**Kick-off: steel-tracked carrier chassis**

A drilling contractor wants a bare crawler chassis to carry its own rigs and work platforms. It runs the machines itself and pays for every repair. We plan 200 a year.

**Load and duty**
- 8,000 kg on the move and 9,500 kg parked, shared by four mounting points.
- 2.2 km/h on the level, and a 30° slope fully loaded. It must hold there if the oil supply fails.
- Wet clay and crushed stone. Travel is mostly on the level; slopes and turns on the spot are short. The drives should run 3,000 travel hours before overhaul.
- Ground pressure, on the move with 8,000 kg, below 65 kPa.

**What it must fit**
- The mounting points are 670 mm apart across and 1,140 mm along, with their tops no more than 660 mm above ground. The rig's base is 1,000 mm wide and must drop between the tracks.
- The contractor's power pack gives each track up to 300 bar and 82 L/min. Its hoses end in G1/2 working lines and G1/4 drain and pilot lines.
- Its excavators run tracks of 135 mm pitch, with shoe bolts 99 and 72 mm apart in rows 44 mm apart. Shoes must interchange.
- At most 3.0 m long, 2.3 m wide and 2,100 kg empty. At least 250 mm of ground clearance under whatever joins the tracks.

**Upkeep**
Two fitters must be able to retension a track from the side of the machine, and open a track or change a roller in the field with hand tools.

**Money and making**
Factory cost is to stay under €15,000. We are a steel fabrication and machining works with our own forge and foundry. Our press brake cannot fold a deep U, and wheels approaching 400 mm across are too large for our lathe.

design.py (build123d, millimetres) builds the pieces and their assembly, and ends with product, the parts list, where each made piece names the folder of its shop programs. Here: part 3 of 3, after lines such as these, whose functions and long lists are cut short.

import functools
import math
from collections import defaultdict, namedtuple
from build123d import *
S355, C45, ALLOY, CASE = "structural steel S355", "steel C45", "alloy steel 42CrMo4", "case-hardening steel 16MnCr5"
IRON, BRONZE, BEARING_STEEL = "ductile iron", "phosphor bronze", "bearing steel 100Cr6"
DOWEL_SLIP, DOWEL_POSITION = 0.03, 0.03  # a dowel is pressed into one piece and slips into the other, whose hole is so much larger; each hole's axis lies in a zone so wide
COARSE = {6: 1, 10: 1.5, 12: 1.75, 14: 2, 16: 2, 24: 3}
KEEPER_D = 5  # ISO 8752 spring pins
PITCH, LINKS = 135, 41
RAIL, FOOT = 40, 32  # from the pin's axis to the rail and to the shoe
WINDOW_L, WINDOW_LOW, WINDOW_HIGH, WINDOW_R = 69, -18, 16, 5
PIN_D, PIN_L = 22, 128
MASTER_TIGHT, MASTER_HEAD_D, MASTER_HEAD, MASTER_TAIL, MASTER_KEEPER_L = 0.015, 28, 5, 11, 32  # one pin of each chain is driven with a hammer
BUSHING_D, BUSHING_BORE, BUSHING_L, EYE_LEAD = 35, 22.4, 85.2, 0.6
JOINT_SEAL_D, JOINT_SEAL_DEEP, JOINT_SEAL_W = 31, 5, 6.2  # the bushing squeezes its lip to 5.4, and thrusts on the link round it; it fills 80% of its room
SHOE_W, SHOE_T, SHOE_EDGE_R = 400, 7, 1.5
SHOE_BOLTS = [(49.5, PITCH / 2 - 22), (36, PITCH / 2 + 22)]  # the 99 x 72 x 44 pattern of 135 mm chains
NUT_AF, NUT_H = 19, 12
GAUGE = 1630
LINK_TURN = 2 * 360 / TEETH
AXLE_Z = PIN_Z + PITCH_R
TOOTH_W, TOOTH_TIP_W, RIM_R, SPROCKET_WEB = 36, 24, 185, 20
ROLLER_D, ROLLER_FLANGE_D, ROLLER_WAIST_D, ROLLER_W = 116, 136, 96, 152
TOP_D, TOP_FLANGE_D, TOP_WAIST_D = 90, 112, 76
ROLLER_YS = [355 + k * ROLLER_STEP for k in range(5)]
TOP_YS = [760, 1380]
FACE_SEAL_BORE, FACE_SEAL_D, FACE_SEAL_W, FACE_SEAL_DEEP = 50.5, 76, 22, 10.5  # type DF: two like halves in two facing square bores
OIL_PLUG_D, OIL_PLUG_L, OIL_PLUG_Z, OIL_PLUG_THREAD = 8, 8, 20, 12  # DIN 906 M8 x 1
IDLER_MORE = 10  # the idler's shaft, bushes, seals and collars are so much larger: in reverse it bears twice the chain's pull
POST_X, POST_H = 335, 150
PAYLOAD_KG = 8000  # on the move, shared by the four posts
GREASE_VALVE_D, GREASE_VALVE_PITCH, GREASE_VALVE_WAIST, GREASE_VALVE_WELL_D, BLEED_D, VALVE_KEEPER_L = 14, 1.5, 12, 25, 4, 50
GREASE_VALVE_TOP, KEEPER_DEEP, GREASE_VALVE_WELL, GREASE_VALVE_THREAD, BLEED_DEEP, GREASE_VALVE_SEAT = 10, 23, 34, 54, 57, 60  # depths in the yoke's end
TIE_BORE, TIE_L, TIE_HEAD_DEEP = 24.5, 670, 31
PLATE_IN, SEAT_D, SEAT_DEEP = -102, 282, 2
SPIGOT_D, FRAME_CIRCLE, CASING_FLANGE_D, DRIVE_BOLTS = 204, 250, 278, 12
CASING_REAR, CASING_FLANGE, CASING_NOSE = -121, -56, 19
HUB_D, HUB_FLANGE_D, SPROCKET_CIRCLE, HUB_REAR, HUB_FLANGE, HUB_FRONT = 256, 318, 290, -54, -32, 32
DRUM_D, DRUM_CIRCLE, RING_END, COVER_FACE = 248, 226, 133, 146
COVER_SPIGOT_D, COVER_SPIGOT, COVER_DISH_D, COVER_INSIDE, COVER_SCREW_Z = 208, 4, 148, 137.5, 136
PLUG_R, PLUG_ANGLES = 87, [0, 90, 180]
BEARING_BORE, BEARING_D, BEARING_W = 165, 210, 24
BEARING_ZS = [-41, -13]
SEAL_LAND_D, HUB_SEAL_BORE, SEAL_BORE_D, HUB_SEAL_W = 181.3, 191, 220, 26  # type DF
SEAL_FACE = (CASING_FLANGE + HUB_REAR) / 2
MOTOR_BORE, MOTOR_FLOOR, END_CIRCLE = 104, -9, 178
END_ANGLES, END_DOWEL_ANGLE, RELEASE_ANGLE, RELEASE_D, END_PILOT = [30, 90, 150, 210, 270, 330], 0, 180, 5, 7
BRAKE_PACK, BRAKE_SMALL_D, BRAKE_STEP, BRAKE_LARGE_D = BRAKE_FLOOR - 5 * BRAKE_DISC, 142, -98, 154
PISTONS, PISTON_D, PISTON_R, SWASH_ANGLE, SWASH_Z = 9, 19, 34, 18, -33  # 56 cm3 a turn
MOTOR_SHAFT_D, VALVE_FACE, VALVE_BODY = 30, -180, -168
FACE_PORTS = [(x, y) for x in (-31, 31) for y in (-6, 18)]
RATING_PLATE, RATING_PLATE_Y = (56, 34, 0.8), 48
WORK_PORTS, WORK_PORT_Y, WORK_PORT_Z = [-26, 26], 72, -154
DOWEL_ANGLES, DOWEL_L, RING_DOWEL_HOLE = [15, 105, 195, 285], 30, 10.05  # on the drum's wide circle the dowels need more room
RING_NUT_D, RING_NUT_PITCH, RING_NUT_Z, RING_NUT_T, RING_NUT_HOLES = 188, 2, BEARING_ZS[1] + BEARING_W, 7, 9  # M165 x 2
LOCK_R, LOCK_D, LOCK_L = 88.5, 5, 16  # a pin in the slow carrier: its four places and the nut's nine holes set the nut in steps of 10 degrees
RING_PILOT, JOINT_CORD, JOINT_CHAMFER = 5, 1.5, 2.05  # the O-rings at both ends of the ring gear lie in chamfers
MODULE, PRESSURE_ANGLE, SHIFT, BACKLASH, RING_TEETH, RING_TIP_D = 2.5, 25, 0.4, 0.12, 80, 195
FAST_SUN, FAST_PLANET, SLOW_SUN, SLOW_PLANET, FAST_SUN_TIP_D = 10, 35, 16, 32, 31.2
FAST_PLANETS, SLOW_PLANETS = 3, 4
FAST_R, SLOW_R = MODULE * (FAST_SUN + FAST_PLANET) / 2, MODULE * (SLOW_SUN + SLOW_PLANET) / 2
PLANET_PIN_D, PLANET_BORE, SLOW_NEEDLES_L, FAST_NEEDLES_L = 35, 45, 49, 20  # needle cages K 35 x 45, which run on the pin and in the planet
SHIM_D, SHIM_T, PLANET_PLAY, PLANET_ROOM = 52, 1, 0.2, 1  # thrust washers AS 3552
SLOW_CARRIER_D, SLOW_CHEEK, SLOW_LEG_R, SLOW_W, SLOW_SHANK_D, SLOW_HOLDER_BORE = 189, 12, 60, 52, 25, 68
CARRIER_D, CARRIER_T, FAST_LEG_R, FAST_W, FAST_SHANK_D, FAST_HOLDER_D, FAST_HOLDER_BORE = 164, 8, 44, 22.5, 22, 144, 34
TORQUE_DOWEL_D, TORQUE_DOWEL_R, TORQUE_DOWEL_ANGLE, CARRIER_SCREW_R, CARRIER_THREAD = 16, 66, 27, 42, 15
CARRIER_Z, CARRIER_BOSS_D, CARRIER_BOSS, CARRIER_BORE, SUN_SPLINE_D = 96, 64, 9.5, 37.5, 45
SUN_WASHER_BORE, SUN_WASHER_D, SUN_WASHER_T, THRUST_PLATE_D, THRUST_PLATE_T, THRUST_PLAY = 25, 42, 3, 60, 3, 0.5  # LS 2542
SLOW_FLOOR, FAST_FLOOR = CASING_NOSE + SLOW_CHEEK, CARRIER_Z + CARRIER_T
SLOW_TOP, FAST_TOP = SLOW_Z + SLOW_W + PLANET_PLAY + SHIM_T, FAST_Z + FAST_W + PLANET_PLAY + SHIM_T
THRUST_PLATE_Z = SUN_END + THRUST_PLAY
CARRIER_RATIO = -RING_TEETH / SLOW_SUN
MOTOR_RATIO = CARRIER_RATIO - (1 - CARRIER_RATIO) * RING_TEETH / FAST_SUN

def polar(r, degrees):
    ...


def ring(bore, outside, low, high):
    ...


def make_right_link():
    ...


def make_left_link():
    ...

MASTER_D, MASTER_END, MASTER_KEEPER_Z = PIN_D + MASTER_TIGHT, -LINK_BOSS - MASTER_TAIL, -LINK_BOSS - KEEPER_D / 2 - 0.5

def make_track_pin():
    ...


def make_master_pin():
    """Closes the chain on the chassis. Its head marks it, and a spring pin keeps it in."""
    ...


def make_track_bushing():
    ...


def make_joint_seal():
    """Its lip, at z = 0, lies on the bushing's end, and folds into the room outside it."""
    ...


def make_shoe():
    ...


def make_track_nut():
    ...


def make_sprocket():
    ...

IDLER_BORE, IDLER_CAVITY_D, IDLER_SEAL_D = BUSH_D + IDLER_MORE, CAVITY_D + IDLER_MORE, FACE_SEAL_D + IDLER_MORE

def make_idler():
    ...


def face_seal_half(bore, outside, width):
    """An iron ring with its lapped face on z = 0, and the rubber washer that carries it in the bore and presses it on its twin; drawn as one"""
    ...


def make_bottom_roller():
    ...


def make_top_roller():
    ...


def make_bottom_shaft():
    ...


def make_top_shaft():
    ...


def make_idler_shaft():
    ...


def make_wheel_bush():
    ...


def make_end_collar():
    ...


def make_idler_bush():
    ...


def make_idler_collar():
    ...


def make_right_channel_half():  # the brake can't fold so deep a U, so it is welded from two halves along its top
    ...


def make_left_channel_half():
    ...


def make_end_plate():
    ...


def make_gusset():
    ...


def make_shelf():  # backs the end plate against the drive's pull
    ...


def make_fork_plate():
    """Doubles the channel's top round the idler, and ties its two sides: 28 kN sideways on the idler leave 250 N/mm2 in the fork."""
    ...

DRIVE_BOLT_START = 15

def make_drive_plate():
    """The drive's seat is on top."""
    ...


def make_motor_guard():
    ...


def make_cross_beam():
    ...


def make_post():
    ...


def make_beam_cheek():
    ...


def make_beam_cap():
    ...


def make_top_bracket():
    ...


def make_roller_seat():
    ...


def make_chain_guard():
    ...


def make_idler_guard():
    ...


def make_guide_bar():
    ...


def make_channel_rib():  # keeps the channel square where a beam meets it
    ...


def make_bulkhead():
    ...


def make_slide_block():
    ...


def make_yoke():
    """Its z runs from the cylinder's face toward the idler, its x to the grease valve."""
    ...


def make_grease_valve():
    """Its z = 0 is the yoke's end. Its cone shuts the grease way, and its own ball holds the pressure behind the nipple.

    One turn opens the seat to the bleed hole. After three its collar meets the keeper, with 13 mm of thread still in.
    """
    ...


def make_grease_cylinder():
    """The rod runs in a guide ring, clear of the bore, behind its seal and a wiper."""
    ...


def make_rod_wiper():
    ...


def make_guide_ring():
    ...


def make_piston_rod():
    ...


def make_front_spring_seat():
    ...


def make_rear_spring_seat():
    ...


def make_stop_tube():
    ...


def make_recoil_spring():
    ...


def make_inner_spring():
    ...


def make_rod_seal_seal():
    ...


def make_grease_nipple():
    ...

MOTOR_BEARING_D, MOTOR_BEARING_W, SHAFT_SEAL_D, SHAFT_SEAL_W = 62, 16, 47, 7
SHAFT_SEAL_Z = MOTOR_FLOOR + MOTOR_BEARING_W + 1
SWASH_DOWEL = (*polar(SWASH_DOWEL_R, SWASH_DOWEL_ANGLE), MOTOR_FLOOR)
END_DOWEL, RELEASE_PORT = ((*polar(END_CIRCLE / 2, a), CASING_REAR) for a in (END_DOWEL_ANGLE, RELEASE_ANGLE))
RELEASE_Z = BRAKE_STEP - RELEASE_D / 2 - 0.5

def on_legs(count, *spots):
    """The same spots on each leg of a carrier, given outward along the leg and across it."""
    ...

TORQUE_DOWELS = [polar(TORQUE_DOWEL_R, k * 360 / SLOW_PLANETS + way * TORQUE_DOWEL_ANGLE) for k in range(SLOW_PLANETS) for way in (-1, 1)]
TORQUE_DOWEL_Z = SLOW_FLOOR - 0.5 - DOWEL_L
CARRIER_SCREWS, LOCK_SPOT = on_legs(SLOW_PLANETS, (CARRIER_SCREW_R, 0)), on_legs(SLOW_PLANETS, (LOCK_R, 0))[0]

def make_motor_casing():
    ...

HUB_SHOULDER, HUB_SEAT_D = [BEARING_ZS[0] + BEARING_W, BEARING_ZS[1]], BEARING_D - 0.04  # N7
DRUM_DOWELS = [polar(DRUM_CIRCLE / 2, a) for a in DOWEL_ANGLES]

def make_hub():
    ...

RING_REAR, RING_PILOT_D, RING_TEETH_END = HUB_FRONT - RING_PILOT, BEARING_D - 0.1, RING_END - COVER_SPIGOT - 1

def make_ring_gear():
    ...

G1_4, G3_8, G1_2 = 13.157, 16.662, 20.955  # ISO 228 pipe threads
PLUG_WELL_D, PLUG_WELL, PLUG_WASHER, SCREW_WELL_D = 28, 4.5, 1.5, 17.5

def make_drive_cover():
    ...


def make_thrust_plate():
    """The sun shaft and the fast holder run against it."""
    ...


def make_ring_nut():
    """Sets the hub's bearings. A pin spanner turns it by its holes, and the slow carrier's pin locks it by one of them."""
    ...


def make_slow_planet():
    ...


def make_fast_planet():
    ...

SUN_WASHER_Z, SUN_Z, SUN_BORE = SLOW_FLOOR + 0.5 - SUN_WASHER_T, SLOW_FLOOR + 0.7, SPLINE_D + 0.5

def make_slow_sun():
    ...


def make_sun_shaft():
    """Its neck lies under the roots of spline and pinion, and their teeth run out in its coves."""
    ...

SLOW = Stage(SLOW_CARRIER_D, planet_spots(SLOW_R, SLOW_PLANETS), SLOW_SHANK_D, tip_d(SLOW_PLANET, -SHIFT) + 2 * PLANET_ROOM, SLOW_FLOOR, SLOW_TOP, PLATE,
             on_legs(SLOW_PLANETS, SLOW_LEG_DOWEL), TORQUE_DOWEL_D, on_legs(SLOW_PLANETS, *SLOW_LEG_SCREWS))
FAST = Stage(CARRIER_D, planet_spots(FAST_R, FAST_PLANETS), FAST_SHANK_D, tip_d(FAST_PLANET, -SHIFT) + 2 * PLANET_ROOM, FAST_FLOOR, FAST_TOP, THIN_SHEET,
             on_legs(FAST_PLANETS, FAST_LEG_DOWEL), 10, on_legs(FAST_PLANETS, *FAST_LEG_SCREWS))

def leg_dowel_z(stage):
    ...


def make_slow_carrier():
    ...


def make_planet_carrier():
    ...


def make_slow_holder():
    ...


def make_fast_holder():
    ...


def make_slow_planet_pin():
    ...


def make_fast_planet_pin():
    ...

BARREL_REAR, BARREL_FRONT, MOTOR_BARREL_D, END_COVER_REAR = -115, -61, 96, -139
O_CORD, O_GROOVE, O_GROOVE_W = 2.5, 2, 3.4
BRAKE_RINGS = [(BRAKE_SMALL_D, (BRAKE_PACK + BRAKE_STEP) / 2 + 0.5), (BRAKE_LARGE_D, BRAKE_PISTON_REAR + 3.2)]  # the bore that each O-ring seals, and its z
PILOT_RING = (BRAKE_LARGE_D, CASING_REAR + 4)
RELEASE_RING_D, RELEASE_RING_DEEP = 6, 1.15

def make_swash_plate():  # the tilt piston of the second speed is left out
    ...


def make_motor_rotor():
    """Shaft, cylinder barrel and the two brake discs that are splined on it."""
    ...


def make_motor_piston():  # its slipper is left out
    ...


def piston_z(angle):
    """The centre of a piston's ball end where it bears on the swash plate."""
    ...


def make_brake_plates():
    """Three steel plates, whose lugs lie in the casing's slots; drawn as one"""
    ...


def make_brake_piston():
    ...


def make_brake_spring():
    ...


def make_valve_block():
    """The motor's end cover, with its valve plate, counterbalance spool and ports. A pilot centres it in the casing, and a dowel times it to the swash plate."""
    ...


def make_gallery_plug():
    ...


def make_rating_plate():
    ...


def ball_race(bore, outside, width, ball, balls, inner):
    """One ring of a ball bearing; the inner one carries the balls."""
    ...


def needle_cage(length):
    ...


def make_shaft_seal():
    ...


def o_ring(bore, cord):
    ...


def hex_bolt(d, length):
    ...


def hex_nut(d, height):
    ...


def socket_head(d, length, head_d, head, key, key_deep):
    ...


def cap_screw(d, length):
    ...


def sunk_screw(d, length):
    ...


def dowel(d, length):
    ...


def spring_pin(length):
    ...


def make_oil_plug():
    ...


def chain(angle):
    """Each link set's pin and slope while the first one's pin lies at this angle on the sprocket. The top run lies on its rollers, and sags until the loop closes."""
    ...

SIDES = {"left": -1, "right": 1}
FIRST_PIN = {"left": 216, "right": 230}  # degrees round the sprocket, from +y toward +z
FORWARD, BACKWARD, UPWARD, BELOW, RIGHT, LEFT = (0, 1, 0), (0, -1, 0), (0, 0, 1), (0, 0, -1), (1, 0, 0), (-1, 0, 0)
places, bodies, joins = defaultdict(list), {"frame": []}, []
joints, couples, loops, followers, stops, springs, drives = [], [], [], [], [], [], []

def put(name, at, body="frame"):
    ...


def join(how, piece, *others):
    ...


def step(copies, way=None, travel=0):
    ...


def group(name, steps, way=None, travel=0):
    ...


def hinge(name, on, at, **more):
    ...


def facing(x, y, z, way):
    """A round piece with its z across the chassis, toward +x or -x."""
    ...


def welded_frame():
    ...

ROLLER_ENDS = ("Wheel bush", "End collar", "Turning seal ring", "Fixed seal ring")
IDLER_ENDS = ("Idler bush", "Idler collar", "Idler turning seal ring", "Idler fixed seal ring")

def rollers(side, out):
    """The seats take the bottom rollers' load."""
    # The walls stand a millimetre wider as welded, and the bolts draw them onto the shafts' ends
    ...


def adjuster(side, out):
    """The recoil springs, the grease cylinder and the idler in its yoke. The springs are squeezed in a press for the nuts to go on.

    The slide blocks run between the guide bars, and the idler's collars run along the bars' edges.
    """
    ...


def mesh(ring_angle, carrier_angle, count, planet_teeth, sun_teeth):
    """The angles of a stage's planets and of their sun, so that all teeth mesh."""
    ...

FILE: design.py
def travel_drive(side, out):
    """Motor, brake, reducer and sprocket of one track."""
    base, outward, inward = facing(out * GAUGE / 2, 0, AXLE_Z, out), (out, 0, 0), (-out, 0, 0)
    hub_body, carrier_body, motor_body = f"{side} sprocket", f"{side} carrier", f"{side} motor"
    hub_angle = out * FIRST_PIN[side] + 90
    slow, carrier_angle = mesh(hub_angle, 0, SLOW_PLANETS, SLOW_PLANET, SLOW_SUN)
    fast, motor_angle = mesh(hub_angle, carrier_angle, FAST_PLANETS, FAST_PLANET, FAST_SUN)

    def at(z=0, r=0, round_at=0, turn=0, flip=False):
        return base * Pos(*polar(r, round_at), z) * Rot(0, 0, turn) * Rot(180 * flip, 0, 0)

    def circle(name, z, d, angles, body="frame", flip=False):
        return [put(name, at(z, d / 2, a, a, flip), body) for a in angles]

    def plugs(size, seats, way, travel, body="frame"):
        washers = [put(f"Copper washer {size}", seat, body) for seat in seats]
        return [step(washers, way, travel), step([put(f"Plug {size}", seat * Pos(0, 0, PLUG_WASHER), body) for seat in seats], way, travel)]

    def planet_stage(name, stage, carrier, on, turn, angles, dowel_name):
        """A carrier with its pins and dowels; the planets, each on a needle cage between two washers; the holder and its screws."""
        frame, width = at(turn=turn), stage.top - stage.floor - 2 * (SHIM_T + PLANET_PLAY)
        spots = [frame * Pos(x, y, stage.floor) for x, y in stage.pins]
        pins = [put(f"{name} planet pin", spot, on) for spot in spots]
        dowels = [put(dowel_name, frame * Pos(x, y, leg_dowel_z(stage)), on) for x, y in stage.dowels]
        shims = [[put("Planet shim", spot * Pos(0, 0, z), on) for spot in spots] for z in (0, stage.top - stage.floor - SHIM_T)]
        cages = [put(f"{name} needle cage", spot * Pos(0, 0, SHIM_T + PLANET_PLAY + width / 2), on) for spot in spots]
        planets = []
        for k, (spot, (_, angle)) in enumerate(zip(spots, angles), 1):
            body, place = f"{side} {name.lower()} planet {k}", spot * Pos(0, 0, SHIM_T + PLANET_PLAY) * Rot(0, 0, angle - turn)
            planets.append((body, put(f"{name} planet", place, body)))
            hinge(body, on, place.position)
        holder = put(f"{name} holder", frame * Pos(0, 0, stage.top), on)
        screws = [put("Screw M6x16", frame * Pos(x, y, stage.top + stage.holder_t), on) for x, y in stage.screws]
        join("press", carrier, *pins, *dowels)
        pinned = [step(carrier), step(pins, outward, 80), step(dowels, outward, 40)]
        filled = [step(copies, outward, 110) for copies in (shims[0], cages, [wheel_ for _, wheel_ in planets], shims[1])]
        return planets, pinned, filled, [step(holder, outward, 60), step(screws, outward, 60)]

    evenly = lambda start: [start + k * 360 / DRIVE_BOLTS for k in range(DRIVE_BOLTS)]
    hinge(hub_body, "frame", base.position)
    hinge(carrier_body, "frame", at(CARRIER_Z).position)
    hinge(motor_body, "frame", at(MOTOR_FLOOR).position)

    casing = put("Motor casing", at())
    hub, ring_gear, cover, sprocket = (put(name, at(turn=hub_angle), hub_body) for name in ("Hub", "Ring gear", "Drive cover", "Sprocket"))
    bearings = [[put("Hub bearing inner ring", at(z)), put("Hub bearing outer ring", at(z), hub_body)] for z in BEARING_ZS]
    face_seal = [put("Hub seal fixed ring", at(SEAL_FACE)), put("Hub seal turning ring", at(SEAL_FACE, flip=True), hub_body)]
    nut = put("Ring nut", at(RING_NUT_Z, turn=180 / SLOW_PLANETS))
    torque_dowels = [put("Dowel 16x30", base * Pos(x, y, TORQUE_DOWEL_Z)) for x, y in TORQUE_DOWELS]
    gallery_plug = put("Gallery plug", at(RELEASE_Z, SPIGOT_D / 2 - 0.5, RELEASE_ANGLE, RELEASE_ANGLE) * Rot(0, 90, 0))
    join("press", casing, face_seal[0], *[pair[0] for pair in bearings])  # the inner rings are a push fit, so that the nut can set them
    join("press", casing, *torque_dowels, gallery_plug)
    join("press", hub, face_seal[1], *[pair[1] for pair in bearings])
    dowels = circle("Dowel", HUB_FRONT - DOWEL_L / 2, DRUM_CIRCLE, [hub_angle + a for a in DOWEL_ANGLES], hub_body)
    join("press", hub, *dowels)
    hub_steps = [step(hub), step(dowels, outward, 30), step(bearings[0], inward, 60), step(face_seal, inward, 40)]
    steps = [step(casing), step(gallery_plug, (0, 0, out), 20), step(torque_dowels, outward, 40), *group(f"{side} hub", hub_steps, outward, 100),
             step(bearings[1], outward, 50), step(nut, outward, 30)]

    shaft_seal, rotor = put("Shaft seal", at(SHAFT_SEAL_Z)), put("Motor rotor", at(turn=motor_angle), motor_body)
    motor_bearing = [put("Motor bearing inner ring", at(MOTOR_FLOOR), motor_body), put("Motor bearing outer ring", at(MOTOR_FLOOR))]
    swash, plates, brake, brake_spring, valve = (put(name, at()) for name in ("Swash plate", "Brake plates", "Brake piston", "Brake spring", "Valve block"))
    pistons = []
    for k in range(PISTONS):
        name, angle = f"{side} piston {k + 1}", motor_angle + k * 360 / PISTONS
        spot = at(piston_z(angle), PISTON_R, angle)
        pistons.append(put("Motor piston", spot, name))
        joints.append({"name": name, "type": "slide", "on": motor_body, "moves": name, "at": list(at(BARREL_FRONT - 10, PISTON_R, angle).position), "axis": list(outward),
                       "range": [piston_z(-90) - piston_z(angle) - 1, piston_z(90) - piston_z(angle) + 1]})
        followers.append({"joint": name, "between": [pistons[-1], swash], "toward": 1})  # oil pushes it, not a spring
    swash_dowel, end_dowel = (put("Dowel", base * Pos(*spot) * Pos(0, 0, -DOWEL_L / 2)) for spot in (SWASH_DOWEL, END_DOWEL))
    rating = put("Rating plate", base * Pos(0, RATING_PLATE_Y, VALVE_FACE))
    o_rings = [put("Release O-ring", base * Pos(*RELEASE_PORT) * Pos(0, 0, -RELEASE_RING_DEEP / 2)), put("Valve block O-ring", at(PILOT_RING[1])),
               put("Large brake O-ring", at(BRAKE_RINGS[1][1])), put("Small brake O-ring", at(BRAKE_RINGS[0][1]))]
    join("press", casing, shaft_seal, swash_dowel, end_dowel)
    join("press", rotor, motor_bearing[0])
    join("glue", valve, rating)  # self-adhesive
    # The bearing is pressed on while the shaft's tail is still free to stand on the anvil
    cartridge = [step([rotor, swash, *pistons, plates]), step(motor_bearing, outward, 40), step([brake, brake_spring, valve, rating], inward, 60),
                 *[step(o_ring_, outward, 150) for o_ring_ in o_rings]]
    steps += [step(shaft_seal, inward, 160), step([swash_dowel, end_dowel], inward, 160), *group(f"{side} motor cartridge", cartridge, inward, 180),
              step(circle("Screw M12x40", END_COVER_REAR, END_CIRCLE, END_ANGLES, flip=True), inward, 70),
              *plugs("G1/4", [base * Pos(x, y, VALVE_FACE) * Rot(180, 0, 0) for x, y in FACE_PORTS], inward, 25),
              *plugs("G1/2", [base * Pos(x, WORK_PORT_Y, WORK_PORT_Z) * Rot(-90, 0, 0) for x in WORK_PORTS], FORWARD, 50)]

    slow_carrier, carrier = put("Slow carrier", at()), put("Planet carrier", at(turn=carrier_angle), carrier_body)
    slow_planets, slow_pinned, slow_filled, slow_closed = planet_stage("Slow", SLOW, slow_carrier, "frame", 0, slow, "Dowel 16x30")
    fast_planets, fast_pinned, fast_filled, fast_closed = planet_stage("Fast", FAST, carrier, carrier_body, carrier_angle, fast, "Dowel")
    lock = put("Dowel 5x16", base * Pos(*LOCK_SPOT, CASING_NOSE - RING_NUT_T))
    join("press", slow_carrier, lock)
    sun, sun_shaft = put("Slow sun", at(SUN_Z, turn=carrier_angle), carrier_body), put("Sun shaft", at(turn=motor_angle), motor_body)
    # For a new face seal or hub bearing all of this comes off again by its screws, and no pressed pin has to be drawn
    steps += [*group(f"{side} slow carrier", [*slow_pinned, step(lock, inward, 20)], outward, 40),
              step([put("Screw M10x25", base * Pos(x, y, SLOW_FLOOR)) for x, y in CARRIER_SCREWS], outward, 100), step(put("Sun washer", at(SUN_WASHER_Z)), outward, 80),
              *slow_filled, *slow_closed, step(put("Ring gear O-ring", at(HUB_FRONT - 0.55), hub_body), outward, 80), step(ring_gear, outward, 80)]
    couples.extend({"follows": body, "drive": hub_body, "ratio": RING_TEETH / SLOW_PLANET, "between": [wheel_, ring_gear]} for body, wheel_ in slow_planets)
    couples.append({"follows": carrier_body, "drive": slow_planets[0][0], "ratio": -SLOW_PLANET / SLOW_SUN, "between": [sun, slow_planets[0][1]]})
    spin = (1 - CARRIER_RATIO) * RING_TEETH / FAST_PLANET
    couples.extend({"follows": body, "drive": hub_body, "ratio": spin, "between": [wheel_, ring_gear]} for body, wheel_ in fast_planets)
    couples.append({"follows": motor_body, "drive": fast_planets[0][0], "ratio": MOTOR_RATIO / spin, "between": [sun_shaft, fast_planets[0][1]]})
    # 56 cm3 x 53, less 8% and 10% of losses: 8,200 N m at 210 bar, 11,700 at 300; 82 L/min gives 26 rpm, 2.2 km/h.
    # That is the low one of the motor's two speeds, and the only one that is drawn
    drives.append({"joint": hub_body, "by": [swash, rotor], "rated": 8200, "peak": 11700, "speed": 156, "brake": True})

    cover_ring, thrust = put("Cover O-ring", at(RING_END - 0.55), hub_body), put("Thrust plate", at(THRUST_PLATE_Z), hub_body)
    join("press", cover, thrust)
    steps += [step(sun, outward, 110), step(sun_shaft, outward, 150), *group(f"{side} fast stage", [*fast_pinned, *fast_filled, *fast_closed], outward, 60),
              *group(f"{side} cover", [step(cover), step(thrust, inward, 20), step(cover_ring, inward, 20)], outward, 30),
              step(circle("Screw M10x120", COVER_SCREW_Z, DRUM_CIRCLE, evenly(hub_angle), hub_body), outward, 140),
              *plugs("G3/8", [at(COVER_FACE - PLUG_WELL, PLUG_R, hub_angle + a) for a in PLUG_ANGLES], outward, 25, hub_body)]
    frame_bolts = circle("Bolt M16x45", PLATE_IN, FRAME_CIRCLE, evenly(DRIVE_BOLT_START), flip=True)
    return [*group(f"{side} drive", steps, outward, 360), {"put": frame_bolts, "path": [[-out * 200, 0, 0], [0, -400, 0]]},
            step(sprocket, outward, 180), step(circle("Bolt M14x40", SPROCKET_WEB / 2, SPROCKET_CIRCLE, evenly(hub_angle), hub_body), outward, 160)]


def track(side, out):
    """The chain is pressed up and shod on the bench, wound round the wheels with the adjuster slack, and closed on the sprocket by its master pin."""
    x, laid, steps, shoeing = out * GAUGE / 2, chain(FIRST_PIN[side]), [], []
    for k, ((y, z), slope) in enumerate(laid):
        at, body = Pos(x, y, z) * Rot(slope, 0, 0), f"{side} link {k + 1}"
        links = [put("Right link", at, body), put("Left link", at, body)]
        bushing = put("Track bushing", at * facing(0, PITCH, 0, 1), body)
        pin = put("Track pin" if k else "Master pin", at * facing(0, 0, 0, out), body)
        seals = [put("Joint seal", at * facing(way * BUSHING_L / 2, 0, 0, way), body) for way in (-1, 1)]
        shoe = put("Shoe", at, body)
        spots = [(way * bolt_x, bolt_y) for bolt_x, bolt_y in SHOE_BOLTS for way in (-1, 1)]
        nuts = [put("Track nut", at * Pos(*spot, WINDOW_LOW), body) for spot in spots]
        bolts = [put("Track bolt", at * Pos(*spot, -FOOT - SHOE_T) * Rot(180, 0, 0), body) for spot in spots]
        for link in links:
            join("press", link, bushing, pin)
        away = (0, *polar(1, slope - 90))
        steps += group(body + " set", [step([bushing, *seals]), step(links[0], RIGHT, 40), step(links[1], LEFT, 40), step(nuts, RIGHT, 140)], away, 120)
        shoeing += [step(shoe, away, 50), step(bolts, away, 60)]
        if k:
            steps.append(step(pin, (out, 0, 0), 140))
            bent = slope - laid[k - 1][1]
            hinge(body, f"{side} link {k}", (x, y, z), range=[-8 - bent, 38 - bent], limp=True)
        else:
            hinge(body, "frame", (x, 0, AXLE_Z), range=[90 - FIRST_PIN[side], 270 - LINK_TURN - FIRST_PIN[side]], limp=True)
            keeper = put("Master pin keeper", at * facing(0, 0, 0, out) * Pos(0, 0, MASTER_KEEPER_Z) * Rot(90, 0, 0), body)
            join("press", pin, keeper)
            closing = [step(pin, (out, 0, 0), 280), {"put": [keeper], "path": [[0, *polar(MASTER_KEEPER_L + 2, slope)], [-out * SHOE_W / 2, 0, 0], [0, -SHOE_W, 0]]}]
    loops.append({"between": [body, f"{side} link 1"], "at": [x, *laid[0][0]], "axis": list(RIGHT)})
    return [{"group": f"{side} chain", "steps": steps + shoeing}, {"put": [f"@{side} chain"], "in_place": "wound"}, *closing]


def running(side, pitches):
    """All joints of one track after it has run so many pitches forward. Two of its hinges are left to close the loop."""
    rest, now = chain(FIRST_PIN[side]), chain(FIRST_PIN[side] - pitches * LINK_TURN)
    turned_by = [0] + [b[1] - a[1] for a, b in zip(rest, now)]
    roll = lambda d: -math.degrees(pitches * PITCH / (d / 2))
    return {f"{side} sprocket": turned_by[1], f"{side} idler": turned_by[1],
            **{f"{side} link {k}": turned_by[k] - turned_by[k - 1] for k in range(1, LINKS + 1) if k not in (21, 31)},
            **{f"{side} roller {k + 1}": roll(ROLLER_D) for k in range(len(ROLLER_YS))},
            **{f"{side} top roller {k + 1}": roll(TOP_D) for k in range(len(TOP_YS))}}


def show():
    marks, moves = [(0, 0), (3.5, 3.5), (2, 2), (3, 1), (2, 2), (0, 0)], []
    for (left, right), (to_left, to_right) in zip(marks, marks[1:]):
        count = round(16 * abs(to_left - left))
        for k in range(1, count + 1):
            a, b = left + (to_left - left) * k / count, right + (to_right - right) * k / count
            moves.append({"move": {"roll": (a + b) / 2 * PITCH, **running("left", a), **running("right", b)}, "seconds": 0.05, "steady": True})
    return moves

def tolerances():
    """The holes of dowels and planet pins are finished in one set-up a piece and held to close places, so that any two pieces go together."""
    def placed(spots, z):
        return [{"at": [round(x, 3), round(y, 3), z], "size": "H7", "position": DOWEL_POSITION, "ra": 0.8} for x, y in spots]

    def drawing(seat, features, register=None):
        return {"general": "ISO 2768-mK", "datums": [list(seat), list(register or features[0]["at"]), features[2]["at"]], "features": features}

    def carrier(stage):
        return placed(stage.pins, stage.floor - 4) + placed(stage.dowels, stage.top - 4)

    def holder(stage):
        return drawing((*on_legs(len(stage.pins), (40, 0))[0], 0), placed(stage.pins + stage.dowels, stage.holder_t / 2))

    drum_seat = (DRUM_D / 2 - 3, 0, HUB_FRONT)
    return {"Motor casing": drawing((SLOW_R, 0, CASING_NOSE), placed(TORQUE_DOWELS, CASING_NOSE - 4), (BEARING_BORE / 2, 0, BEARING_ZS[1])),
            "Slow carrier": drawing((SLOW_CARRIER_D / 2 - 4, 0, CASING_NOSE), placed(TORQUE_DOWELS, CASING_NOSE + 4) + carrier(SLOW)),
            "Planet carrier": drawing((4 - CARRIER_D / 2, 0, FAST_TOP), carrier(FAST)),
            "Slow holder": holder(SLOW),
            "Fast holder": holder(FAST),
            "Hub": drawing(drum_seat, placed(DRUM_DOWELS, HUB_FRONT - 4), (HUB_SEAT_D / 2, 0, RING_REAR)),
            "Ring gear": drawing(drum_seat, placed(DRUM_DOWELS, HUB_FRONT + 4), (RING_PILOT_D / 2, 0, HUB_FRONT - RING_PILOT / 2))}


def made(name, material, finish, **more):
    return name, {"folder": name.lower().replace(" ", "_"), "material": material, "finish": finish, **more}


def bought(name, what, material, finish, grams, threads=(), **more):
    return name, {"bought": what, "material": material, "finish": finish, "grams": grams, **({"threads": list(threads)} if threads else {}), **more}


def thread(male, d, pitch, start, end):
    return {"male": male, "d": d, "pitch": pitch, "from": list(start), "to": list(end)}


def copper_washer(size, bore, outside, grams):
    return bought(f"Copper washer {size}", f"copper washer DIN 7603 A, {bore} x {outside} x {PLUG_WASHER}", "copper", "copper", grams)


def plug(size, d, pitch, length, grams, finish):
    return bought(f"Plug {size}", f"screw plug DIN908 {size}, steel, hexagon socket", "mild steel S235", finish, grams, [thread(True, d, pitch, (0, 0, -2), (0, 0, -length))])


if __name__ == "__main__":
    order = welded_frame()
    for build in (adjuster, rollers, travel_drive, track):
        for side, out in SIDES.items():
            order += build(side, out)

    def copies(name, piece):
        return [at * piece for at in places[name]]

    assembly = Compound(children=[
        *copies("Left channel half", make_left_channel_half()),  # Left channel half
        *copies("Right channel half", make_right_channel_half()),  # Right channel half
        *copies("Cross beam", make_cross_beam()),  # Cross beam
        *copies("Post", make_post()),  # Post
        *copies("Beam cheek", make_beam_cheek()),  # Beam cheek
        *copies("Beam cap", make_beam_cap()),  # Beam cap
        *copies("End plate", make_end_plate()),  # End plate
        *copies("Gusset", make_gusset()),  # Gusset
        *copies("Shelf", make_shelf()),  # Shelf
        *copies("Fork plate", make_fork_plate()),  # Fork plate
        *copies("Channel rib", make_channel_rib()),  # Channel rib
        *copies("Drive plate", make_drive_plate()),  # Drive plate
        *copies("Motor guard", make_motor_guard()),  # Motor guard
        *copies("Top bracket", make_top_bracket()),  # Top bracket
        *copies("Roller seat", make_roller_seat()),  # Roller seat
        *copies("Idler guard", make_idler_guard()),  # Idler guard
        *copies("Chain guard", make_chain_guard()),  # Chain guard
        *copies("Guide bar", make_guide_bar()),  # Guide bar
        *copies("Bulkhead", make_bulkhead()),  # Bulkhead
        *copies("Right link", make_right_link()),  # Right link
        *copies("Left link", make_left_link()),  # Left link
        *copies("Track pin", make_track_pin()),  # Track pin
        *copies("Master pin", make_master_pin()),  # Master pin
        *copies("Master pin keeper", spring_pin(MASTER_KEEPER_L)),  # Master pin keeper
        *copies("Track bushing", make_track_bushing()),  # Track bushing
        *copies("Joint seal", make_joint_seal()),  # Joint seal
        *copies("Shoe", make_shoe()),  # Shoe
        *copies("Track bolt", hex_bolt(12, 35)),  # Track bolt
        *copies("Track nut", make_track_nut()),  # Track nut
        *copies("Bottom roller", make_bottom_roller()),  # Bottom roller
        *copies("Top roller", make_top_roller()),  # Top roller
        *copies("Idler", make_idler()),  # Idler
        *copies("Bottom shaft", make_bottom_shaft()),  # Bottom shaft
        *copies("Top shaft", make_top_shaft()),  # Top shaft
        *copies("Idler shaft", make_idler_shaft()),  # Idler shaft
        *copies("Wheel bush", make_wheel_bush()),  # Wheel bush
        *copies("End collar", make_end_collar()),  # End collar
        *copies("Turning seal ring", face_seal_half(FACE_SEAL_BORE, FACE_SEAL_D, FACE_SEAL_W)),  # Turning seal ring
        *copies("Fixed seal ring", face_seal_half(FACE_SEAL_BORE, FACE_SEAL_D, FACE_SEAL_W)),  # Fixed seal ring
        *copies("Idler bush", make_idler_bush()),  # Idler bush
        *copies("Idler collar", make_idler_collar()),  # Idler collar
        *copies("Idler turning seal ring", face_seal_half(FACE_SEAL_BORE + IDLER_MORE, IDLER_SEAL_D, FACE_SEAL_W)),  # Idler turning seal ring
        *copies("Idler fixed seal ring", face_seal_half(FACE_SEAL_BORE + IDLER_MORE, IDLER_SEAL_D, FACE_SEAL_W)),  # Idler fixed seal ring
        *copies("Oil plug", make_oil_plug()),  # Oil plug
        *copies("Slide block", make_slide_block()),  # Slide block
        *copies("Yoke", make_yoke()),  # Yoke
        *copies("Grease cylinder", make_grease_cylinder()),  # Grease cylinder
        *copies("Piston rod", make_piston_rod()),  # Piston rod
        *copies("Front spring seat", make_front_spring_seat()),  # Front spring seat
        *copies("Rear spring seat", make_rear_spring_seat()),  # Rear spring seat
        *copies("Stop tube", make_stop_tube()),  # Stop tube
        *copies("Recoil spring", make_recoil_spring()),  # Recoil spring
        *copies("Inner spring", make_inner_spring()),  # Inner spring
        *copies("Rod seal", make_rod_seal_seal()),  # Rod seal
        *copies("Rod wiper", make_rod_wiper()),  # Rod wiper
        *copies("Guide ring", make_guide_ring()),  # Guide ring
        *copies("Grease valve", make_grease_valve()),  # Grease valve
        *copies("Valve keeper", spring_pin(VALVE_KEEPER_L)),  # Valve keeper
        *copies("Grease nipple", make_grease_nipple()),  # Grease nipple
        *copies("Tie bolt", hex_bolt(24, TIE_L)),  # Tie bolt
        *copies("Nut M24", hex_nut(24, 21.5)),  # Nut M24
        *copies("Lock nut M24", hex_nut(24, 12)),  # Lock nut M24
        *copies("Sprocket", make_sprocket()),  # Sprocket
        *copies("Motor casing", make_motor_casing()),  # Motor casing
        *copies("Hub", make_hub()),  # Hub
        *copies("Ring gear", make_ring_gear()),  # Ring gear
        *copies("Drive cover", make_drive_cover()),  # Drive cover
        *copies("Ring nut", make_ring_nut()),  # Ring nut
        *copies("Thrust plate", make_thrust_plate()),  # Thrust plate
        *copies("Planet shim", ring(PLANET_PIN_D + 0.1, SHIM_D, 0, SHIM_T)),  # Planet shim
        *copies("Sun washer", ring(SUN_WASHER_BORE, SUN_WASHER_D, 0, SUN_WASHER_T)),  # Sun washer
        *copies("Slow carrier", make_slow_carrier()),  # Slow carrier
        *copies("Slow holder", make_slow_holder()),  # Slow holder
        *copies("Slow planet", make_slow_planet()),  # Slow planet
        *copies("Slow planet pin", make_slow_planet_pin()),  # Slow planet pin
        *copies("Slow sun", make_slow_sun()),  # Slow sun
        *copies("Planet carrier", make_planet_carrier()),  # Planet carrier
        *copies("Fast holder", make_fast_holder()),  # Fast holder
        *copies("Fast planet", make_fast_planet()),  # Fast planet
        *copies("Fast planet pin", make_fast_planet_pin()),  # Fast planet pin
        *copies("Sun shaft", make_sun_shaft()),  # Sun shaft
        *copies("Slow needle cage", needle_cage(SLOW_NEEDLES_L)),  # Slow needle cage
        *copies("Fast needle cage", needle_cage(FAST_NEEDLES_L)),  # Fast needle cage
        *copies("Hub bearing inner ring", ball_race(BEARING_BORE, BEARING_D, BEARING_W, 13, 32, True)),  # Hub bearing inner ring
        *copies("Hub bearing outer ring", ball_race(BEARING_BORE, BEARING_D, BEARING_W, 13, 32, False)),  # Hub bearing outer ring
        *copies("Motor bearing inner ring", ball_race(MOTOR_SHAFT_D, MOTOR_BEARING_D, MOTOR_BEARING_W, 9.5, 9, True)),  # Motor bearing inner ring
        *copies("Motor bearing outer ring", ball_race(MOTOR_SHAFT_D, MOTOR_BEARING_D, MOTOR_BEARING_W, 9.5, 9, False)),  # Motor bearing outer ring
        *copies("Hub seal fixed ring", face_seal_half(HUB_SEAL_BORE, SEAL_BORE_D, HUB_SEAL_W)),  # Hub seal fixed ring
        *copies("Hub seal turning ring", face_seal_half(HUB_SEAL_BORE, SEAL_BORE_D, HUB_SEAL_W)),  # Hub seal turning ring
        *copies("Shaft seal", make_shaft_seal()),  # Shaft seal
        *copies("Cover O-ring", o_ring(COVER_SPIGOT_D, JOINT_CORD)),  # Cover O-ring
        *copies("Ring gear O-ring", o_ring(BEARING_D, JOINT_CORD)),  # Ring gear O-ring
        *copies("Valve block O-ring", o_ring(BRAKE_LARGE_D - 2 * O_GROOVE, O_CORD)),  # Valve block O-ring
        *copies("Large brake O-ring", o_ring(BRAKE_LARGE_D - 2 * O_GROOVE, O_CORD)),  # Large brake O-ring
        *copies("Small brake O-ring", o_ring(BRAKE_SMALL_D - 2 * O_GROOVE, O_CORD)),  # Small brake O-ring
        *copies("Release O-ring", o_ring(RELEASE_RING_D, JOINT_CORD)),  # Release O-ring
        *copies("Gallery plug", make_gallery_plug()),  # Gallery plug
        *copies("Swash plate", make_swash_plate()),  # Swash plate
        *copies("Motor rotor", make_motor_rotor()),  # Motor rotor
        *copies("Motor piston", make_motor_piston()),  # Motor piston
        *copies("Brake plates", make_brake_plates()),  # Brake plates
        *copies("Brake piston", make_brake_piston()),  # Brake piston
        *copies("Brake spring", make_brake_spring()),  # Brake spring
        *copies("Valve block", make_valve_block()),  # Valve block
        *copies("Rating plate", make_rating_plate()),  # Rating plate
        *copies("Plug G1/4", socket_head(G1_4, 12, 18, 3, 6, 7)),  # Plug G1/4
        *copies("Plug G3/8", socket_head(G3_8, 12, 22, 3, 8, 7.5)),  # Plug G3/8
        *copies("Plug G1/2", socket_head(G1_2, 14, 26, 4, 10, 7.5)),  # Plug G1/2
        *copies("Copper washer G1/4", ring(14.2, 18, 0, PLUG_WASHER)),  # Copper washer G1/4
        *copies("Copper washer G3/8", ring(17.2, 21, 0, PLUG_WASHER)),  # Copper washer G3/8
        *copies("Copper washer G1/2", ring(21.2, 26, 0, PLUG_WASHER)),  # Copper washer G1/2
        *copies("Dowel", dowel(10, DOWEL_L)),  # Dowel
        *copies("Dowel 16x30", dowel(TORQUE_DOWEL_D, DOWEL_L)),  # Dowel 16x30
        *copies("Dowel 5x16", dowel(LOCK_D, LOCK_L)),  # Dowel 5x16
        *copies("Screw M6x16", sunk_screw(6, 16)),  # Screw M6x16
        *copies("Screw M10x25", sunk_screw(10, 25)),  # Screw M10x25
        *copies("Screw M10x70", cap_screw(10, 70)),  # Screw M10x70
        *copies("Screw M10x120", cap_screw(10, 120)),  # Screw M10x120
        *copies("Screw M12x40", cap_screw(12, 40)),  # Screw M12x40
        *copies("Bolt M12x55", hex_bolt(12, 55)),  # Bolt M12x55
        *copies("Bolt M14x40", hex_bolt(14, 40)),  # Bolt M14x40
        *copies("Bolt M16x40", hex_bolt(16, 40)),  # Bolt M16x40
        *copies("Bolt M16x45", hex_bolt(16, 45)),  # Bolt M16x45
        *copies("Washer M16", ring(17, 30, 0, 3)),  # Washer M16
        *copies("Nut M16", hex_nut(16, 14.8)),  # Nut M16
    ])

    GREY, BLACK, YELLOW, DARK, BRIGHT = "#46525a paint", "#232527 paint", "#e8a010 paint", "blackened steel", "bright steel"
    MOTOR = "axial piston hydraulic motor cartridge 56 cm3, 300 bar, with spring brake and counterbalance valve block"
    port_threads = ([thread(False, G1_4, 1.337, (x, y, VALVE_FACE), (x, y, VALVE_FACE + 16)) for x, y in FACE_PORTS]
                    + [thread(False, G1_2, 1.814, (x, WORK_PORT_Y, WORK_PORT_Z), (x, WORK_PORT_Y - 18, WORK_PORT_Z)) for x in WORK_PORTS])

    product = {
        "name": "Steel crawler track chassis",
        "yearly": 200,
        "pieces": dict([
            *[made(name, S355, GREY) for name in ("Left channel half", "Right channel half", "Cross beam", "Post", "Beam cheek", "Beam cap", "End plate", "Gusset", "Shelf", "Fork plate", "Channel rib",
                                                  "Drive plate", "Motor guard", "Top bracket", "Roller seat", "Idler guard", "Chain guard", "Guide bar", "Bulkhead")],
            *[made(name, ALLOY, YELLOW) for name in ("Right link", "Left link", "Track pin", "Master pin")],
            made("Track bushing", CASE, DARK),
            *[made(name, ALLOY, BLACK) for name in ("Shoe", "Bottom roller", "Idler", "Idler collar", "Slide block", "Yoke", "Sprocket", "Ring gear")],
            *[made(name, ALLOY, GREY) for name in ("Top roller", "End collar")],
            *[made(name, ALLOY, BRIGHT) for name in ("Bottom shaft", "Top shaft", "Idler shaft", "Slow carrier", "Planet carrier")],
            *[made(name, BRONZE, "bronze") for name in ("Wheel bush", "Idler bush")],
            *[made(name, S355, BLACK) for name in ("Grease cylinder", "Front spring seat", "Rear spring seat", "Stop tube")],
            made("Piston rod", C45, "chrome"),
            *[made(name, "spring steel", BLACK) for name in ("Recoil spring", "Inner spring")],
            made("Motor casing", IRON, BLACK, threads=[thread(True, BEARING_BORE, RING_NUT_PITCH, (0, 0, RING_NUT_Z), (0, 0, CASING_NOSE))]),
            *[made(name, IRON, BLACK) for name in ("Hub", "Drive cover")],
            made("Ring nut", C45, BRIGHT, threads=[thread(False, BEARING_BORE, RING_NUT_PITCH, (0, 0, 0), (0, 0, RING_NUT_T))]),
            *[made(name, S355, BRIGHT) for name in ("Slow holder", "Fast holder")],
            *[made(name, CASE, BRIGHT) for name in ("Slow planet", "Slow planet pin", "Slow sun", "Fast planet", "Fast planet pin", "Sun shaft", "Thrust plate")],
            bought("Joint seal", f"track chain joint lip seal {PIN_D + 1} x {JOINT_SEAL_D} x {JOINT_SEAL_W}, polyurethane", "rubber", "black rubber", 2),
            bought("Track nut", "square track nut M12, class 12", ALLOY, DARK, 23, [thread(False, 12, COARSE[12], (0, 0, 0), (0, 0, NUT_H))]),
            *[bought(name, "metal face seal, type DF, 50.5 x 76 x 22", "cast iron", BRIGHT, 95) for name in ROLLER_ENDS[2:]],
            *[bought(name, "metal face seal, type DF, 60.5 x 86 x 22", "cast iron", BRIGHT, 110) for name in IDLER_ENDS[2:]],
            *[bought(name, "metal face seal, type DF, 191 x 220 x 26", "cast iron", BRIGHT, 450) for name in ("Hub seal fixed ring", "Hub seal turning ring")],
            bought("Hub bearing inner ring", "angular contact ball bearing 165 x 210 x 24", BEARING_STEEL, BRIGHT, 1000),
            bought("Hub bearing outer ring", "angular contact ball bearing 165 x 210 x 24", BEARING_STEEL, BRIGHT, 750),
            bought("Motor bearing inner ring", "ball bearing 6206, 30 x 62 x 16", BEARING_STEEL, BRIGHT, 95),
            bought("Motor bearing outer ring", "ball bearing 6206, 30 x 62 x 16", BEARING_STEEL, BRIGHT, 105),
            bought("Slow needle cage", "needle roller and cage assembly K 35 x 45 x 49", BEARING_STEEL, BRIGHT, 145),
            bought("Fast needle cage", "needle roller and cage assembly K 35 x 45 x 20", BEARING_STEEL, BRIGHT, 56),
            bought("Planet shim", "hardened thrust washer AS 3552, 35 x 52 x 1", "spring steel", BRIGHT, 9),
            bought("Sun washer", "hardened thrust washer LS 2542, 25 x 42 x 3", BEARING_STEEL, BRIGHT, 21),
            bought("Shaft seal", "pressure rotary shaft seal 30 x 47 x 7, type BABSL, nbr, 10 bar", "rubber", "black rubber", 16),  # the motor's case stands at 1 to 3 bar
            bought("Rod wiper", "rod wiper 63 x 71 x 5, polyurethane", "TPU", "blue", 4),
            bought("Guide ring", "slit rod guide ring 63 x 66 x 25, bronze-filled PTFE", "PTFE", "brown plastic", 20, flexible=True),
            bought("Rod seal", "hydraulic rod seal 63 x 78 x 10, polyurethane u-cup, 400 bar", "TPU", "blue", 16),
            bought("Swash plate", MOTOR, BEARING_STEEL, BRIGHT, 1380),
            bought("Motor rotor", MOTOR, ALLOY, BRIGHT, 2900),
            bought("Motor piston", MOTOR, BEARING_STEEL, BRIGHT, 120),
            bought("Brake plates", MOTOR, C45, DARK, 450),
            bought("Brake piston", MOTOR, IRON, BRIGHT, 1200),
            bought("Brake spring", MOTOR, "spring steel", DARK, 240),
            bought("Valve block", MOTOR, IRON, BLACK, 9000, port_threads),
            bought("Rating plate", MOTOR, "aluminium 5052-H32", "aluminium", 4),
            bought("Gallery plug", "ball expander plug 5 x 5.5, 350 bar", "stainless steel 303", BRIGHT, 1),
            bought("Oil plug", "taper screw plug DIN 906 M8 x 1, hexagon socket", "mild steel S235", DARK, 2.5, [thread(True, OIL_PLUG_D, 1, (0, 0, 0), (0, 0, -OIL_PLUG_L))]),
            bought("Master pin keeper", f"spring pin ISO 8752 {KEEPER_D} x {MASTER_KEEPER_L}", "spring steel", DARK, 3),
            bought("Valve keeper", f"spring pin ISO 8752 {KEEPER_D} x {VALVE_KEEPER_L}", "spring steel", DARK, 5),
            bought("Grease valve", "track adjuster fill and relief valve M14 x 1.5, with ball check, 700 bar", C45, "zinc steel", 55,
                   [thread(True, GREASE_VALVE_D, GREASE_VALVE_PITCH, (0, 0, 1 - GREASE_VALVE_WELL), (0, 0, 2 - GREASE_VALVE_THREAD)),
                    thread(False, 10, 1, (0, 0, -GREASE_VALVE_TOP), (0, 0, -GREASE_VALVE_TOP - 8))]),
            bought("Grease nipple", "grease nipple M10x1, DIN 71412 A, straight", "zinc steel", "zinc steel", 6, [thread(True, 10, 1, (0, 0, -5.5), (0, 0, 0))]),
            bought("Tie bolt", f"hexagon bolt ISO 4014 M24 x {TIE_L}, class 10.9", ALLOY, DARK, 2500, [thread(True, 24, COARSE[24], (0, 0, 73 - TIE_L), (0, 0, -TIE_L))]),
            plug("G1/4", G1_4, 1.337, 12, 16, "zinc steel"),
            plug("G3/8", G3_8, 1.337, 12, 25, BLACK),
            plug("G1/2", G1_2, 1.814, 14, 46, "zinc steel"),
            copper_washer("G1/4", 14, 18, 1.3),
            copper_washer("G3/8", 17, 21, 1.5),
            copper_washer("G1/2", 21, 26, 2.4),
            ("Cover O-ring", {"bought": f"ORING {COVER_SPIGOT_D}x{JOINT_CORD}"}),  # all in NBR
            ("Ring gear O-ring", {"bought": f"ORING {BEARING_D}x{JOINT_CORD}"}),
            *[(name, {"bought": f"ORING {BRAKE_LARGE_D - 2 * O_GROOVE}x{O_CORD}"}) for name in ("Valve block O-ring", "Large brake O-ring")],
            ("Small brake O-ring", {"bought": f"ORING {BRAKE_SMALL_D - 2 * O_GROOVE}x{O_CORD}"}),
            ("Release O-ring", {"bought": f"ORING {RELEASE_RING_D}x{JOINT_CORD}"}),
            ("Dowel", {"bought": f"ISO2338 10x{DOWEL_L}"}),
            *[(f"Dowel {size}", {"bought": f"ISO2338 {size}"}) for size in ("16x30", "5x16")],
            # Track bolts and cap screws are class 12.9, hexagon bolts and countersunk screws 10.9. The track bolts hold by their preload; all others are set with thread locker.
            ("Track bolt", {"bought": "ISO4017 M12x35", "finish": BLACK}),
            *[(f"Screw {size}", {"bought": f"ISO4762 {size}", "finish": DARK}) for size in ("M10x70", "M10x120", "M12x40")],
            *[(f"Screw {size}", {"bought": f"ISO10642 {size}", "finish": DARK}) for size in ("M6x16", "M10x25")],
            *[(f"Bolt {size}", {"bought": f"ISO4017 {size}", "finish": finish}) for size, finish in (("M12x55", DARK), ("M14x40", BLACK), ("M16x40", GREY), ("M16x45", BLACK))],
            ("Washer M16", {"bought": "ISO7089 M16", "finish": GREY}),
            ("Nut M16", {"bought": "ISO4032 M16"}),
            ("Nut M24", {"bought": "ISO4032 M24"}),
            ("Lock nut M24", {"bought": "ISO4035 M24"}),
        ]),
        "bodies": bodies,
        "joins": joins,
        "joints": joints,
        "loops": loops,
        "couples": couples,
        "followers": followers,
        "stops": stops,
        "springs": springs,
        "drives": drives,
        # It has no wiring. The equipment that is mounted on it feeds each motor through two G1/2 ports (300 bar, 82 L/min), with a G1/4
        # drain and pilot; all ports are plugged as delivered. The counterbalance spool passes working pressure through the casing's gallery
        # to the brake piston and lifts it, so the brake closes when the supply stops.
        "rolls": {"along": list(FORWARD), "wheels": []},
        "tools": [{"on": f"Post-{k}", "at": list((at * Pos(0, 0, POST_H)).position), "payload_kg": PAYLOAD_KG / len(places["Post"])} for k, at in enumerate(places["Post"], 1)],
        "carries": [{"on": [f"Post-{k}" for k in range(1, 5)], "newtons": 93000}],
        "spec": {"grams": 1830000},
        "tolerances": tolerances(),
        "order": order,
        "show": show(),
    }
